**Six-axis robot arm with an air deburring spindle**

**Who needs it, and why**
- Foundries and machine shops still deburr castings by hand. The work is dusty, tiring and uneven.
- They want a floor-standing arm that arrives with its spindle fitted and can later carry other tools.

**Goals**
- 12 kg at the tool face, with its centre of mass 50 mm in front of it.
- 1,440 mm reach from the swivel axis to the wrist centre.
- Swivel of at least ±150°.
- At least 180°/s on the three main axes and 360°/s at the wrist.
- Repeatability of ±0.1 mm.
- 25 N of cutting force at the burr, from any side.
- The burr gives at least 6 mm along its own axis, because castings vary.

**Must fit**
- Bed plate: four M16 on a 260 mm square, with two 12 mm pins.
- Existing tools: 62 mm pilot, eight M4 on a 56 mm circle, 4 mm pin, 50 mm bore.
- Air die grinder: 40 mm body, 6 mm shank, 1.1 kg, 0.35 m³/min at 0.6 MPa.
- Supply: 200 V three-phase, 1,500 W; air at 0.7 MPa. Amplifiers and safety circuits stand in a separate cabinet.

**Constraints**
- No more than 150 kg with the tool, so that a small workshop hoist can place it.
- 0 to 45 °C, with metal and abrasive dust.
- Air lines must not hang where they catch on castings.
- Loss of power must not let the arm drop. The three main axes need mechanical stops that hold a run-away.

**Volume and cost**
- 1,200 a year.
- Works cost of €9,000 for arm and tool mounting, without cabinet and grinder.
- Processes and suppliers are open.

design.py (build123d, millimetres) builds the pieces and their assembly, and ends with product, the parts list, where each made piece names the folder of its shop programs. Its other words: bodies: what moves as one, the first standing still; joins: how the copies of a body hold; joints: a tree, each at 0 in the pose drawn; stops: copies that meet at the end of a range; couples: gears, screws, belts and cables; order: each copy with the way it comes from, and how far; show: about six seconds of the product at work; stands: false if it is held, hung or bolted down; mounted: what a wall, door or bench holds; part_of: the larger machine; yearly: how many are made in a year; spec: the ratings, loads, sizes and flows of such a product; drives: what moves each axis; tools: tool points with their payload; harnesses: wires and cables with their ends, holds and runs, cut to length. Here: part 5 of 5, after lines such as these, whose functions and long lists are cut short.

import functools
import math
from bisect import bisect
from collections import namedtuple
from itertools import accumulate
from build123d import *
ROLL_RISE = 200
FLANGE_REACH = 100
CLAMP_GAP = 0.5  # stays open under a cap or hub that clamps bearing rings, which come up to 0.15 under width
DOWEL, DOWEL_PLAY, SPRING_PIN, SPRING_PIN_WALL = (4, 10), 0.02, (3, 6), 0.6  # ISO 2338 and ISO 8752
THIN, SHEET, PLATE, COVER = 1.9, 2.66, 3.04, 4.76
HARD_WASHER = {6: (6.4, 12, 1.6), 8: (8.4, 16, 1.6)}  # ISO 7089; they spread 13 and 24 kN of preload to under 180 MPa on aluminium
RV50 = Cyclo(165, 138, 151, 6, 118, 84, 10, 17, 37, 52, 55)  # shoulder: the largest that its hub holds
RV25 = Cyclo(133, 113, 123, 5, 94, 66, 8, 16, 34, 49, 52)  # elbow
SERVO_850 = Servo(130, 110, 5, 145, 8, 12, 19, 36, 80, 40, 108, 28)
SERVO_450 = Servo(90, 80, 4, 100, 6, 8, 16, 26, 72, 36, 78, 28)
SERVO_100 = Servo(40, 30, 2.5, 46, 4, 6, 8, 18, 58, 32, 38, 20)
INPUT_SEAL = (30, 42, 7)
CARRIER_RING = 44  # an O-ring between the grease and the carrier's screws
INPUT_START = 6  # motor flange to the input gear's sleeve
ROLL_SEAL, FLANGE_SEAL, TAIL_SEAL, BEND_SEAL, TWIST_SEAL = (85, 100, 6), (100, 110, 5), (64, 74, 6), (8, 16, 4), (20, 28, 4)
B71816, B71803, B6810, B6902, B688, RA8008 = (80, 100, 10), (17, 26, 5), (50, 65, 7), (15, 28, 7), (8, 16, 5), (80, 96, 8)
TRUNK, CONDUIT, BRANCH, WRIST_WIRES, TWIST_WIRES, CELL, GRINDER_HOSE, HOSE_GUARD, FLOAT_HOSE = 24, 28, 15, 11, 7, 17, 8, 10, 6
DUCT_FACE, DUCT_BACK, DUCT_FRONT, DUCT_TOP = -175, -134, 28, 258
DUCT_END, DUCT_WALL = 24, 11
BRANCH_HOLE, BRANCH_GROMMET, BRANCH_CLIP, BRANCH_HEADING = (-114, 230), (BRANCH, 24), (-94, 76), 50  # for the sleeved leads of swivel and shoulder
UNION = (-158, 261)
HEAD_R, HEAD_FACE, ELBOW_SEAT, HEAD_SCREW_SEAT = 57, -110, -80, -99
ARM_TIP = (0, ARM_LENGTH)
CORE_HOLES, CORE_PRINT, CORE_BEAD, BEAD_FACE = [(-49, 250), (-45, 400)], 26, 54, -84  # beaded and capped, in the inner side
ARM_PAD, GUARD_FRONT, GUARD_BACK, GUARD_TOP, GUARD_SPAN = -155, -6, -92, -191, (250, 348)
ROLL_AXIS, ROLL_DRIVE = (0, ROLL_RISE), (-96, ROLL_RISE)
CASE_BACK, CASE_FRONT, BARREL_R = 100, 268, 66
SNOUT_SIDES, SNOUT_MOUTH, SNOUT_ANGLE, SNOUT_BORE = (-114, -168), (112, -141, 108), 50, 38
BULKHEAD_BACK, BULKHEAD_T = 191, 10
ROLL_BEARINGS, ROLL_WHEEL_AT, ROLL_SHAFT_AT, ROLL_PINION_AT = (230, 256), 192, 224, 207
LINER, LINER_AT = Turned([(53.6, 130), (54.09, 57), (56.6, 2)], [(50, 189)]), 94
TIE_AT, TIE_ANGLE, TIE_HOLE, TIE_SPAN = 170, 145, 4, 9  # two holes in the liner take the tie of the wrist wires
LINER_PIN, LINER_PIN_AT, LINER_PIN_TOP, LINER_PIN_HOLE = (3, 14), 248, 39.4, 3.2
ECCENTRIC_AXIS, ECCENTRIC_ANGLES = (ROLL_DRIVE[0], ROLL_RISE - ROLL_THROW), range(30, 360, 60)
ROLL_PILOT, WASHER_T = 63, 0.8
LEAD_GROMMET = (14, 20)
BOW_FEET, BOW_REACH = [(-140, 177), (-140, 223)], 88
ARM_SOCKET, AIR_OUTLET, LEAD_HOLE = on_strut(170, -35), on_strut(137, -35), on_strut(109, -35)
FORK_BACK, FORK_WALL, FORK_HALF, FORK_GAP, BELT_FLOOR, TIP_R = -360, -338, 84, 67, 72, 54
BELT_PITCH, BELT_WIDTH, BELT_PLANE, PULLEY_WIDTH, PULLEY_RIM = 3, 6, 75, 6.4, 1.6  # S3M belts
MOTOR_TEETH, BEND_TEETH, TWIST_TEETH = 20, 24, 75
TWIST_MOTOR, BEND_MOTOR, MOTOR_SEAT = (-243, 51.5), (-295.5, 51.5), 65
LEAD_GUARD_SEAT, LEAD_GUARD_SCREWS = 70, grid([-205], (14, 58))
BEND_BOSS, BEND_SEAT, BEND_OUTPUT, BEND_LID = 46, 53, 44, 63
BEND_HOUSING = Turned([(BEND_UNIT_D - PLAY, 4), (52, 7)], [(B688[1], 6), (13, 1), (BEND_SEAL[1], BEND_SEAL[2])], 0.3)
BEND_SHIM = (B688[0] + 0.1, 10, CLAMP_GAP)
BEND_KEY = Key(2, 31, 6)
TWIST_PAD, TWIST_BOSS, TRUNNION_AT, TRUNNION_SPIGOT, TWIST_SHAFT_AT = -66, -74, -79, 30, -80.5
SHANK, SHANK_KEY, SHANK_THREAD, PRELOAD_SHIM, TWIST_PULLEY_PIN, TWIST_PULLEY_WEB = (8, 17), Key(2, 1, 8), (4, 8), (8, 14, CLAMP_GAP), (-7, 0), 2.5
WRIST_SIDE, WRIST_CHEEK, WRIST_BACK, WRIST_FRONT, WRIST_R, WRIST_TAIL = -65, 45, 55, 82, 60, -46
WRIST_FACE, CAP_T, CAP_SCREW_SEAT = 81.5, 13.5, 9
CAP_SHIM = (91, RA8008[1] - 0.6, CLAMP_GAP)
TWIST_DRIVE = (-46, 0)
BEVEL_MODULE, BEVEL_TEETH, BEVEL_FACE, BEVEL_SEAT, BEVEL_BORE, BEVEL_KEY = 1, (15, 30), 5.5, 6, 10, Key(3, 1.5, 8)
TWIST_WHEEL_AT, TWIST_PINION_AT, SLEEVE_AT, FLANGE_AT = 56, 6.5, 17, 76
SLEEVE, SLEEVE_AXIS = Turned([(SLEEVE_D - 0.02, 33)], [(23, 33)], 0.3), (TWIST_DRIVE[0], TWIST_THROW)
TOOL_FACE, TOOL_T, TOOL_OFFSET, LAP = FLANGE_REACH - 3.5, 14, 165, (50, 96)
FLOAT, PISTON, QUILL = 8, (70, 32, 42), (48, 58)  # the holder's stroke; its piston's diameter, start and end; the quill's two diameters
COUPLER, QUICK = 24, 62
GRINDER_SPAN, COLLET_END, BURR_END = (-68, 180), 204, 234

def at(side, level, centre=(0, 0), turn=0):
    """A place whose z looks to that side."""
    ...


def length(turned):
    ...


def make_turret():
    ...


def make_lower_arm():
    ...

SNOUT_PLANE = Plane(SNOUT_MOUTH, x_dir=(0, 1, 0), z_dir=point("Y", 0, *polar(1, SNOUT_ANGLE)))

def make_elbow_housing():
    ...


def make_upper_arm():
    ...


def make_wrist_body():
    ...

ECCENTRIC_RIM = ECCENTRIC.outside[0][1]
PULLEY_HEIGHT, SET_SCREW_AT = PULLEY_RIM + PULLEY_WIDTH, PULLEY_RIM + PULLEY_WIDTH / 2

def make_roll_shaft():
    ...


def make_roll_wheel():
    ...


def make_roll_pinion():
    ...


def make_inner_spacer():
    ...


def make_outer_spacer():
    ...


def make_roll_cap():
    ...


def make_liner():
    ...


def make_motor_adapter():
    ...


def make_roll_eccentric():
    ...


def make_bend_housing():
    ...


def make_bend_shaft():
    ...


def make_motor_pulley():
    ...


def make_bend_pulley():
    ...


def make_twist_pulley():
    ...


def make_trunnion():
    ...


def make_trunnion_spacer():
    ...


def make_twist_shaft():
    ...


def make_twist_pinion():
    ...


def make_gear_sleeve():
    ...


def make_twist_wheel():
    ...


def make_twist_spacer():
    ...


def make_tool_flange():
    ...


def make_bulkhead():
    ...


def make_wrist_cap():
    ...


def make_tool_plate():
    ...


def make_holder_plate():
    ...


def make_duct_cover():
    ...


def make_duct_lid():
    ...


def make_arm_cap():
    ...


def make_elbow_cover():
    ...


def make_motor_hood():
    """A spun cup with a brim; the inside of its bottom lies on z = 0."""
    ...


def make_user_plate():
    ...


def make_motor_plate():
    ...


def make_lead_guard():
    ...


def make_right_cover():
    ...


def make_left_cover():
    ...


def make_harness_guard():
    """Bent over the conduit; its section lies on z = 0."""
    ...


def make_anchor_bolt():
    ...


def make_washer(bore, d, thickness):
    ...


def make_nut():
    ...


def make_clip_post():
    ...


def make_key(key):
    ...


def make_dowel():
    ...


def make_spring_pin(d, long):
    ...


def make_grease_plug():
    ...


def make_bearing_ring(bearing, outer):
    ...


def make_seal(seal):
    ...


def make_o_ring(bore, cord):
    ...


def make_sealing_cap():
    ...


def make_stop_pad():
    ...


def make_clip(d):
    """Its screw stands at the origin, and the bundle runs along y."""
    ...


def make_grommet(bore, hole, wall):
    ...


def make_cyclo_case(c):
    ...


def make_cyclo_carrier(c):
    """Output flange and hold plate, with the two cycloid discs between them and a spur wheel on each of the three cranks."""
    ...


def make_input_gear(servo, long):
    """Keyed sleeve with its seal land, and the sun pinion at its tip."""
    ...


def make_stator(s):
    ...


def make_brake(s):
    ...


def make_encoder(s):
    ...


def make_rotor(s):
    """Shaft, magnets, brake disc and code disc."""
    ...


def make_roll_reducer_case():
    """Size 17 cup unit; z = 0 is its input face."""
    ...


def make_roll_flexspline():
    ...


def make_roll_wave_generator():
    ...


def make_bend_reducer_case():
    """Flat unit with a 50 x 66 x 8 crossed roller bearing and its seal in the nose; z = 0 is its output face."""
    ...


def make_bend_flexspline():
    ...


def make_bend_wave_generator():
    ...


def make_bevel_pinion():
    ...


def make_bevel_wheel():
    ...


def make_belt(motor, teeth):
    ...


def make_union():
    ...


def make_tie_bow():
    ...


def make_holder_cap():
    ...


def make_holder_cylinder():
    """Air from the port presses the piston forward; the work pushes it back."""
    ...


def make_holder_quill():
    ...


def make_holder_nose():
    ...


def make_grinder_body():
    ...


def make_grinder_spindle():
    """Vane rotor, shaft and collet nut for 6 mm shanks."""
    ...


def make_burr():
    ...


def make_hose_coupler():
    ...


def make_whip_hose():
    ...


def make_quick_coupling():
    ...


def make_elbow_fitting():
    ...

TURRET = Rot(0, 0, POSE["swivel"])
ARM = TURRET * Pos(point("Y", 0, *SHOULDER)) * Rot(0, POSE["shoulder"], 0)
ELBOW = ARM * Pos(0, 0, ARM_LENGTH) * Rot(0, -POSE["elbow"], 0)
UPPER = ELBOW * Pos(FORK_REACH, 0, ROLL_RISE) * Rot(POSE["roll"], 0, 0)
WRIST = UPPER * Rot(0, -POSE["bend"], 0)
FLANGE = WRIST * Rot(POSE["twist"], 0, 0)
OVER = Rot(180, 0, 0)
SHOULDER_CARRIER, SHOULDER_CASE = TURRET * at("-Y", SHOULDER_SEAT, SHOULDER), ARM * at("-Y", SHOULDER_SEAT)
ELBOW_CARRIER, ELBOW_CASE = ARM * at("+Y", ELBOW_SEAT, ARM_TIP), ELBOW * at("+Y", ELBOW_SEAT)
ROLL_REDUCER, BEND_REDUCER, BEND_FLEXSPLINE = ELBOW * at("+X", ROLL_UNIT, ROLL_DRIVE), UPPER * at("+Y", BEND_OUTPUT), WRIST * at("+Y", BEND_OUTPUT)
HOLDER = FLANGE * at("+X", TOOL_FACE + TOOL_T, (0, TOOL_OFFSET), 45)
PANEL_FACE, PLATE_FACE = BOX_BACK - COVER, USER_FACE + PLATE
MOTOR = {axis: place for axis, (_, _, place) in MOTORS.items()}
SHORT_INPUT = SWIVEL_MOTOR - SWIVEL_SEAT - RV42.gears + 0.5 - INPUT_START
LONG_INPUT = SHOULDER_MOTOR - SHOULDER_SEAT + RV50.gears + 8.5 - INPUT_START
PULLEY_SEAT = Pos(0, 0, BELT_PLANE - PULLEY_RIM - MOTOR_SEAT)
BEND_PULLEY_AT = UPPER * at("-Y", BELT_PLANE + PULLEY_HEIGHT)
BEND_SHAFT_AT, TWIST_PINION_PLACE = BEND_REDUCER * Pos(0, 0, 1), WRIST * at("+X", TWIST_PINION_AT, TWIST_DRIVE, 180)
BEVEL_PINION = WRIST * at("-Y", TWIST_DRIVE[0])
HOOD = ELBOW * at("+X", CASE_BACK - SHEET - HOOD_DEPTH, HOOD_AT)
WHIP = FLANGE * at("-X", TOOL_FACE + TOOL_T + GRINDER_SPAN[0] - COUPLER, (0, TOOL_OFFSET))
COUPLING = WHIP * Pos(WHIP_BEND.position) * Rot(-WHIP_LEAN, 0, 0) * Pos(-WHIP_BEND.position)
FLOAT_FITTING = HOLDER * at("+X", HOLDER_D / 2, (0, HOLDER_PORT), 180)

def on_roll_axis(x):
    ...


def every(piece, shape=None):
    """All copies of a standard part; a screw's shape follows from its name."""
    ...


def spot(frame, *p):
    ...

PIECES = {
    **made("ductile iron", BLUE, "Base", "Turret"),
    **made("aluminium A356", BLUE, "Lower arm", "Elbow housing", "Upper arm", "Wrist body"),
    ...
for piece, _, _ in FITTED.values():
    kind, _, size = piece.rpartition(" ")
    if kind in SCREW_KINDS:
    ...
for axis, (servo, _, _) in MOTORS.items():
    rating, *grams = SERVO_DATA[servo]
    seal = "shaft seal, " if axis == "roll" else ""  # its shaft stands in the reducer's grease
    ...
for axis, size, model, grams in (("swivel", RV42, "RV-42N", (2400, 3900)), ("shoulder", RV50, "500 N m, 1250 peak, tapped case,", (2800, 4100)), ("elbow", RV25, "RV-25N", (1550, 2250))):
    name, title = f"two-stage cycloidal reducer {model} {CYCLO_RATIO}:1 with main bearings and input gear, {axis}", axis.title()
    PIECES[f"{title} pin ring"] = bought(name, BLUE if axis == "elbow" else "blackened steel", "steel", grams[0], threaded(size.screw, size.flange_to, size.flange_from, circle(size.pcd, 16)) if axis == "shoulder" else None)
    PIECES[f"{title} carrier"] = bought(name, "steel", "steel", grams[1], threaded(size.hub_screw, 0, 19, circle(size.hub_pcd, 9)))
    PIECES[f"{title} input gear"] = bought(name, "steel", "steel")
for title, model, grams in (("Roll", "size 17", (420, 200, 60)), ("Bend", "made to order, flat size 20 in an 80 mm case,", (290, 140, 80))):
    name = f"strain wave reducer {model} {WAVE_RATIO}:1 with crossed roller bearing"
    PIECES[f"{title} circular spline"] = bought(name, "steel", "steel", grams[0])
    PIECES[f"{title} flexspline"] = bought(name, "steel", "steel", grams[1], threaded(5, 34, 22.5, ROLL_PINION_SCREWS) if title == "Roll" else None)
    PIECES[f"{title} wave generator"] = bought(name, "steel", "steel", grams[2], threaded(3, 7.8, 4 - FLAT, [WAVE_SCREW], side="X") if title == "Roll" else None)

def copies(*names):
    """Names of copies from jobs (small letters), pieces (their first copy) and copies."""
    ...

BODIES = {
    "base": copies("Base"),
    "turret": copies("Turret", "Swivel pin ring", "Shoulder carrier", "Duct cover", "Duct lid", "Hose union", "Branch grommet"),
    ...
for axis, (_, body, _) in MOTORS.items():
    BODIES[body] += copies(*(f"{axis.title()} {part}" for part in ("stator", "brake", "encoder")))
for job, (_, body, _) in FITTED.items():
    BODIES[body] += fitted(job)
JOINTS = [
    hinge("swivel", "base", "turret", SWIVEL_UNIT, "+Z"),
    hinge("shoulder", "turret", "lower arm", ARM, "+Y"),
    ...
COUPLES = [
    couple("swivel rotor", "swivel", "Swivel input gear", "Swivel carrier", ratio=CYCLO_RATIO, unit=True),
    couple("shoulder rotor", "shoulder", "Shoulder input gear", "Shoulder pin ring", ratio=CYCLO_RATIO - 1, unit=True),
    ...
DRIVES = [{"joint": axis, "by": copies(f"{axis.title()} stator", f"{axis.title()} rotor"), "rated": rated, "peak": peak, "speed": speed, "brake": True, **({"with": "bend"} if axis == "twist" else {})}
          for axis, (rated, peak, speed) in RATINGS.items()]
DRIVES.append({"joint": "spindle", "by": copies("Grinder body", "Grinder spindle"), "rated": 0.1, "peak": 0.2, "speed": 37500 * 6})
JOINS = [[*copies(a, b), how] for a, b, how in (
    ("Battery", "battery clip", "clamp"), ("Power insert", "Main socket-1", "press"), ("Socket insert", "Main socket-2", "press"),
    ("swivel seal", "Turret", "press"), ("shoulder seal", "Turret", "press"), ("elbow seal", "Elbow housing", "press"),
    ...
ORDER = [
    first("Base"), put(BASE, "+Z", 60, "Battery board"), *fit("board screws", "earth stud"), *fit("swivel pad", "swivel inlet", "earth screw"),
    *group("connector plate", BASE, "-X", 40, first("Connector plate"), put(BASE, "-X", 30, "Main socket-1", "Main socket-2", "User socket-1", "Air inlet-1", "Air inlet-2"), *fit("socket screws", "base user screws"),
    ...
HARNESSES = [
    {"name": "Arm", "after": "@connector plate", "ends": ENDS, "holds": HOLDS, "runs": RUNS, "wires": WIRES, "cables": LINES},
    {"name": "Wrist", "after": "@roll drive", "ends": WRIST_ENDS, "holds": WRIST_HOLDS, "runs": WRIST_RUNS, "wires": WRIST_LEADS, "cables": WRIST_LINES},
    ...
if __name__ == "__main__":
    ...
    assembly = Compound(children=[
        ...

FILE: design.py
        MOTOR["swivel"] * make_brake(SERVO_450),  # Swivel brake-1
        MOTOR["swivel"] * make_encoder(SERVO_450),  # Swivel encoder-1
        TURRET * make_turret(),  # Turret-1
        TURRET * at("-Y", DUCT_FACE) * make_duct_cover(),  # Duct cover-1
        TURRET * at("+Z", DUCT_TOP) * make_duct_lid(),  # Duct lid-1
        TURRET * at("+X", DUCT_FRONT, UNION) * make_union(),  # Hose union-1
        TURRET * at("+Y", DUCT_END, BRANCH_HOLE) * make_grommet(*BRANCH_GROMMET, DUCT_WALL),  # Branch grommet-1
        SHOULDER_CARRIER * make_cyclo_carrier(RV50),  # Shoulder carrier-1
        SHOULDER_CASE * make_cyclo_case(RV50),  # Shoulder pin ring-1
        MOTOR["shoulder"] * Pos(0, 0, INPUT_START) * make_input_gear(SERVO_850, LONG_INPUT),  # Shoulder input gear-1
        MOTOR["shoulder"] * make_stator(SERVO_850),  # Shoulder stator-1
        MOTOR["shoulder"] * make_rotor(SERVO_850),  # Shoulder rotor-1
        MOTOR["shoulder"] * make_brake(SERVO_850),  # Shoulder brake-1
        MOTOR["shoulder"] * make_encoder(SERVO_850),  # Shoulder encoder-1
        ARM * make_lower_arm(),  # Lower arm-1
        ARM * at("+Z", GUARD_SPAN[0]) * make_harness_guard(),  # Harness guard-1
        ARM * at("-Y", HEAD_FACE, ARM_TIP) * make_arm_cap(),  # Arm cap-1
        ELBOW_CARRIER * make_cyclo_carrier(RV25),  # Elbow carrier-1
        ELBOW_CASE * make_cyclo_case(RV25),  # Elbow pin ring-1
        MOTOR["elbow"] * Pos(0, 0, INPUT_START) * make_input_gear(SERVO_450, SHORT_INPUT),  # Elbow input gear-1
        MOTOR["elbow"] * make_stator(SERVO_450),  # Elbow stator-1
        MOTOR["elbow"] * make_rotor(SERVO_450),  # Elbow rotor-1
        MOTOR["elbow"] * make_brake(SERVO_450),  # Elbow brake-1
        MOTOR["elbow"] * make_encoder(SERVO_450),  # Elbow encoder-1
        ELBOW * make_elbow_housing(),  # Elbow housing-1
        ELBOW * at("+X", CASE_BACK - SHEET) * make_elbow_cover(),  # Elbow cover-1
        HOOD * make_motor_hood(),  # Motor hood-1
        ELBOW * at("-X", CASE_BACK - SHEET, (BOW_FEET[0][0], ROLL_RISE)) * make_tie_bow(),  # Tie bow-1
        ELBOW * at("-Y", PLATE_FACE) * make_user_plate(),  # User plate-1
        ELBOW * at("+Y", PLATE_FACE, LEAD_HOLE) * make_grommet(*LEAD_GROMMET, PLATE),  # Lead grommet-1
        ELBOW * Location(SNOUT_PLANE) * OVER * make_grommet(CONDUIT, SNOUT_BORE, 12),  # Conduit bush-1
        ELBOW * at("+X", BULKHEAD_BACK) * make_bulkhead(),  # Bulkhead-1
        ELBOW * at("+X", BULKHEAD_BACK - ECCENTRIC_RIM, ECCENTRIC_AXIS) * make_roll_eccentric(),  # Roll eccentric-1
        ELBOW * at("+X", CASE_FRONT - 2, ROLL_AXIS) * make_roll_cap(),  # Roll cap-1
        MOTOR["roll"] * make_motor_adapter(),  # Motor adapter-1
        MOTOR["roll"] * make_stator(SERVO_100),  # Roll stator-1
        MOTOR["roll"] * make_rotor(SERVO_100),  # Roll rotor-1
        MOTOR["roll"] * make_brake(SERVO_100),  # Roll brake-1
        MOTOR["roll"] * make_encoder(SERVO_100),  # Roll encoder-1
        ROLL_REDUCER * make_roll_reducer_case(),  # Roll circular spline-1
        ROLL_REDUCER * make_roll_flexspline(),  # Roll flexspline-1
        ROLL_REDUCER * make_roll_wave_generator(),  # Roll wave generator-1
        ELBOW * at("+X", ROLL_PINION_AT, ROLL_DRIVE) * make_roll_pinion(),  # Roll pinion-1
        on_roll_axis(ROLL_WHEEL_AT) * make_roll_wheel(),  # Roll wheel-1
        on_roll_axis(ROLL_SHAFT_AT) * make_roll_shaft(),  # Roll shaft-1
        on_roll_axis(ROLL_BEARINGS[0] + B71816[2]) * make_inner_spacer(),  # Inner spacer-1
        on_roll_axis(ROLL_BEARINGS[0] + B71816[2]) * make_outer_spacer(),  # Outer spacer-1
        on_roll_axis(LINER_AT) * Rot(0, 0, TIE_ANGLE) * make_liner(),  # Liner-1
        UPPER * make_upper_arm(),  # Upper arm-1
        UPPER * at("-Y", -FORK_HALF) * make_right_cover(),  # Right cover-1
        UPPER * at("-Y", FORK_HALF + COVER) * make_left_cover(),  # Left cover-1
        UPPER * at("-Y", MOTOR_SEAT + PLATE, BEND_MOTOR) * make_motor_plate(),  # Motor plate-1
        UPPER * at("-Y", -MOTOR_SEAT, TWIST_MOTOR) * make_motor_plate(),  # Motor plate-2
        UPPER * at("-Y", LEAD_GUARD_SEAT + THIN) * make_lead_guard(),  # Lead guard-1
        MOTOR["bend"] * make_stator(SERVO_100),  # Bend stator-1
        MOTOR["bend"] * make_rotor(SERVO_100),  # Bend rotor-1
        MOTOR["bend"] * make_brake(SERVO_100),  # Bend brake-1
        MOTOR["bend"] * make_encoder(SERVO_100),  # Bend encoder-1
        MOTOR["twist"] * make_stator(SERVO_100),  # Twist stator-1
        MOTOR["twist"] * make_rotor(SERVO_100),  # Twist rotor-1
        MOTOR["twist"] * make_brake(SERVO_100),  # Twist brake-1
        MOTOR["twist"] * make_encoder(SERVO_100),  # Twist encoder-1
        *[MOTOR[axis] * PULLEY_SEAT * make_motor_pulley() for axis in ("bend", "twist")],  # Motor pulley
        UPPER * at("-Y", BELT_PLANE + 0.2 + BELT_WIDTH) * make_belt(BEND_MOTOR, BEND_TEETH),  # Bend belt-1
        UPPER * at("-Y", -BELT_PLANE - 0.2) * make_belt(TWIST_MOTOR, TWIST_TEETH),  # Twist belt-1
        BEND_PULLEY_AT * make_bend_pulley(),  # Bend pulley-1
        BEND_SHAFT_AT * make_bend_shaft(),  # Bend shaft-1
        UPPER * at("+Y", BEND_LID) * make_bend_housing(),  # Bend housing-1
        UPPER * at("-Y", BEND_LID + length(BEND_HOUSING)) * make_seal(BEND_SEAL),  # Bend seal-1
        BEND_REDUCER * make_bend_reducer_case(),  # Bend circular spline-1
        BEND_FLEXSPLINE * make_bend_flexspline(),  # Bend flexspline-1
        BEND_REDUCER * make_bend_wave_generator(),  # Bend wave generator-1
        WRIST * at("+Y", -BELT_PLANE - PULLEY_HEIGHT) * make_twist_pulley(),  # Twist pulley-1
        WRIST * at("+Y", TWIST_SHAFT_AT) * make_twist_shaft(),  # Twist shaft-1
        WRIST * at("+Y", TRUNNION_AT) * make_trunnion(),  # Trunnion-1
        WRIST * at("-Y", WRIST_SIDE) * make_trunnion_spacer(),  # Trunnion spacer-1
        WRIST * at("+Y", TRUNNION_AT) * make_seal(TWIST_SEAL),  # Twist seal-1
        BEVEL_PINION * make_bevel_pinion(),  # Bevel pinion-1
        WRIST * at("+X", 0, TWIST_DRIVE, 180) * make_bevel_wheel(),  # Bevel wheel-1
        TWIST_PINION_PLACE * make_twist_pinion(),  # Twist pinion-1
        WRIST * at("+X", SLEEVE_AT, SLEEVE_AXIS) * make_gear_sleeve(),  # Gear sleeve-1
        WRIST * make_wrist_body(),  # Wrist body-1
        WRIST * at("+X", WRIST_TAIL, SLEEVE_AXIS) * make_sealing_cap(),  # Sealing cap-1
        ARM * at("-Y", BEAD_FACE, CORE_HOLES[0]) * make_sealing_cap(),  # Sealing cap-2
        ARM * at("-Y", BEAD_FACE, CORE_HOLES[1]) * make_sealing_cap(),  # Sealing cap-3
        WRIST * at("+X", TWIST_WHEEL_AT + 1) * make_seal(TAIL_SEAL),  # Tail seal-1
        WRIST * at("+X", WRIST_FACE) * make_wrist_cap(),  # Wrist cap-1
        WRIST * at("-X", WRIST_FACE + CAP_T) * make_seal(FLANGE_SEAL),  # Flange seal-1
        FLANGE * at("+X", TWIST_WHEEL_AT) * make_twist_wheel(),  # Twist wheel-1
        FLANGE * at("-X", FLANGE_AT) * make_twist_spacer(),  # Twist spacer-1
        FLANGE * at("+X", FLANGE_AT + CLAMP_GAP) * make_tool_flange(),  # Tool flange-1
        FLANGE * at("+X", TOOL_FACE) * make_tool_plate(),  # Tool plate-1
        FLANGE * at("+X", TOOL_FACE) * make_holder_plate(),  # Holder plate-1
        HOLDER * make_holder_cap(),  # Holder cap-1
        HOLDER * make_holder_cylinder(),  # Holder cylinder-1
        HOLDER * make_holder_nose(),  # Holder nose-1
        HOLDER * make_holder_quill(),  # Holder quill-1
        HOLDER * make_grinder_body(),  # Grinder body-1
        HOLDER * make_grinder_spindle(),  # Grinder spindle-1
        HOLDER * make_burr(),  # Burr-1
        HOLDER * at("-Z", GRINDER_SPAN[0]) * make_hose_coupler(),  # Hose coupler-1
        WHIP * make_whip_hose(),  # Whip hose-1
        COUPLING * make_quick_coupling(),  # Quick coupling-1
        FLOAT_FITTING * make_elbow_fitting(),  # Elbow fitting-1
        *every("Inner ring 71816", make_bearing_ring(B71816, False)),  # Inner ring 71816
        *every("Outer ring 71816", make_bearing_ring(B71816, True)),  # Outer ring 71816
        *every("Inner ring 6810", make_bearing_ring(B6810, False)),  # Inner ring 6810
        *every("Outer ring 6810", make_bearing_ring(B6810, True)),  # Outer ring 6810
        *every("Inner ring 6902", make_bearing_ring(B6902, False)),  # Inner ring 6902
        *every("Outer ring 6902", make_bearing_ring(B6902, True)),  # Outer ring 6902
        *every("Inner ring 71803", make_bearing_ring(B71803, False)),  # Inner ring 71803
        *every("Outer ring 71803", make_bearing_ring(B71803, True)),  # Outer ring 71803
        *every("Inner ring 688", make_bearing_ring(B688, False)),  # Inner ring 688
        *every("Outer ring 688", make_bearing_ring(B688, True)),  # Outer ring 688
        *every("Inner ring RA8008", make_bearing_ring(RA8008, False)),  # Inner ring RA8008
        *every("Outer ring RA8008", make_bearing_ring(RA8008, True)),  # Outer ring RA8008
        *every("Input seal", make_seal(INPUT_SEAL)),  # Input seal
        *every("Roll seal", make_seal(ROLL_SEAL)),  # Roll seal
        *every("O-ring 82", make_o_ring(82, 2)),  # O-ring 82
        *every("O-ring 44", make_o_ring(CARRIER_RING, 2)),  # O-ring 44
        *every("O-ring 109", make_o_ring(109, 2)),  # O-ring 109
        *every("O-ring 112", make_o_ring(112, 2)),  # O-ring 112
        *every("O-ring 132", make_o_ring(132, 2)),  # O-ring 132
        *every("O-ring 134", make_o_ring(134, 2)),  # O-ring 134
        *every("Clip 6", make_clip(FLOAT_HOSE)),  # Clip 6
        *every("Clip 7", make_clip(TWIST_WIRES)),  # Clip 7
        *every("Clip 10", make_clip(HOSE_GUARD)),  # Clip 10
        *every("Clip 11", make_clip(WRIST_WIRES)),  # Clip 11
        *every("Clip 15", make_clip(BRANCH)),  # Clip 15
        *every("Clip 17", make_clip(CELL)),  # Clip 17
        *every("Clip 24", make_clip(TRUNK)),  # Clip 24
        *every("Clip 28", make_clip(CONDUIT)),  # Clip 28
        *every("Stop pad", make_stop_pad()),  # Stop pad
        *every("Grease plug", make_grease_plug()),  # Grease plug
        *every("Anchor bolt", make_anchor_bolt()),  # Anchor bolt
        *every("Washer M16", make_washer(17, 30, 3)),  # Washer M16
        *every("Washer M4", make_washer(4.3, 9, WASHER_T)),  # Washer M4
        *every("Hard washer M6", make_washer(*HARD_WASHER[6])),  # Hard washer M6
        *every("Hard washer M8", make_washer(*HARD_WASHER[8])),  # Hard washer M8
        *every("Wide washer M4", make_washer(4.3, 12, 1)),  # Wide washer M4
        *every("Nut M5", make_nut()),  # Nut M5
        *every("Clip post", make_clip_post()),  # Clip post
        *every("Dowel", make_dowel()),  # Dowel
        *every("Spring pin", make_spring_pin(*SPRING_PIN)),  # Spring pin
        *every("Liner pin", make_spring_pin(*LINER_PIN)),  # Liner pin
        *every("Preload shim", make_washer(*PRELOAD_SHIM)),  # Preload shim
        *every("Cap shim", make_washer(*CAP_SHIM)),  # Cap shim
        *every("Bend shim", make_washer(*BEND_SHIM)),  # Bend shim
        *every("Key 2x6", make_key(BEND_KEY)),  # Key 2x6
        *every("Key 2x8", make_key(SHANK_KEY)),  # Key 2x8
        *every("Key 3x8", make_key(BEVEL_KEY)),  # Key 3x8
        *every("Bright screw M6x14"),  # Bright screw M6x14
        *every("Button screw M4x10"),  # Button screw M4x10
        *every("Button screw M5x10"),  # Button screw M5x10
        *every("Button screw M5x12"),  # Button screw M5x12
        *every("Painted screw M5x12"),  # Painted screw M5x12
        *every("Painted screw M5x30"),  # Painted screw M5x30
        *every("Painted screw M6x35"),  # Painted screw M6x35
        *every("Screw M8x12"),  # Screw M8x12
        *every("Screw M3x8"),  # Screw M3x8
        *every("Screw M3x20"),  # Screw M3x20
        *every("Screw M4x8"),  # Screw M4x8
        *every("Screw M4x10"),  # Screw M4x10
        *every("Screw M4x12"),  # Screw M4x12
        *every("Screw M4x14"),  # Screw M4x14
        *every("Screw M4x16"),  # Screw M4x16
        *every("Screw M4x20"),  # Screw M4x20
        *every("Screw M4x40"),  # Screw M4x40
        *every("Screw M5x12"),  # Screw M5x12
        *every("Screw M5x16"),  # Screw M5x16
        *every("Screw M5x20"),  # Screw M5x20
        *every("Screw M5x25"),  # Screw M5x25
        *every("Screw M5x30"),  # Screw M5x30
        *every("Screw M5x80"),  # Screw M5x80
        *every("Screw M6x20"),  # Screw M6x20
        *every("Screw M6x35"),  # Screw M6x35
        *every("Screw M6x70"),  # Screw M6x70

        *every("Screw M8x25"),  # Screw M8x25
        *every("Screw M8x35"),  # Screw M8x35
        *every("Screw M10x35"),  # Screw M10x35
        *every("Set screw M3x4"),  # Set screw M3x4
        *every("Set screw M4x6"),  # Set screw M4x6
        *every("Set screw M5x20"),  # Set screw M5x20
        *every("Set screw M6x8"),  # Set screw M6x8
        *every("Set screw M10x10"),  # Set screw M10x10
        *every("Sunk screw M4x10"),  # Sunk screw M4x10
        *every("Sunk screw M4x12"),  # Sunk screw M4x12
    ])


product = {
    "name": "Six-axis hollow-wrist robot arm with deburring spindle",
    "yearly": 1200,
    "pieces": PIECES,
    "bodies": BODIES,
    "joins": JOINS,
    "joints": JOINTS,
    "stops": [{"joint": "float", "at": travel, "between": copies("Holder quill", "Holder cylinder")} for travel in (0, FLOAT)],
    "couples": COUPLES,
    "drives": DRIVES,
    "tools": [{"on": "Tool flange-1", "at": spot(FLANGE, FLANGE_REACH, 0, 0), "payload_kg": 12}],
    "harnesses": HARNESSES,
    "order": ORDER,
    "show": [{"move": {"swivel": -45, "shoulder": 62, "elbow": 30, "roll": 20, "bend": 22, "twist": -30, "float": 0, "spindle": 1440}, "seconds": 1.6},
             {"move": {"swivel": 0, "shoulder": 58, "elbow": 18, "roll": 0, "bend": 36, "twist": 0, "float": 5, "spindle": 2880}, "seconds": 1.1, "steady": True},
             {"move": {"swivel": 45, "shoulder": 62, "elbow": 30, "roll": -20, "bend": 22, "twist": 30, "float": 3, "spindle": 4320}, "seconds": 1.1, "steady": True},
             {"move": {"swivel": 20, "shoulder": 75, "elbow": 25, "roll": 0, "bend": 138, "twist": 90, "float": 0, "spindle": 5760}, "seconds": 1.4},
             {"move": {"swivel": 0, "shoulder": 0, "elbow": 0, "roll": 0, "bend": 0, "twist": 0, "spindle": 7200}, "seconds": 1.5}],
    "stands": False,
    "mounted": copies("Base"),
    "part_of": "deburring cell",  # its bed plate takes the anchor bolts
    "spec": {"grams": 133300,
             "flows": [{"of": "air", "bar": 6, "in": spot(COUPLING, 0, 0, QUICK - 2), "out": spot(HOLDER, 0, 0, 15), "bore": 5}],  # to the grinder's vane motor
             "volts": 200, "watts": 1500, "mates": [["Base-1", "holes 260"], ["Tool flange-1", "PCD 56"]]},
}
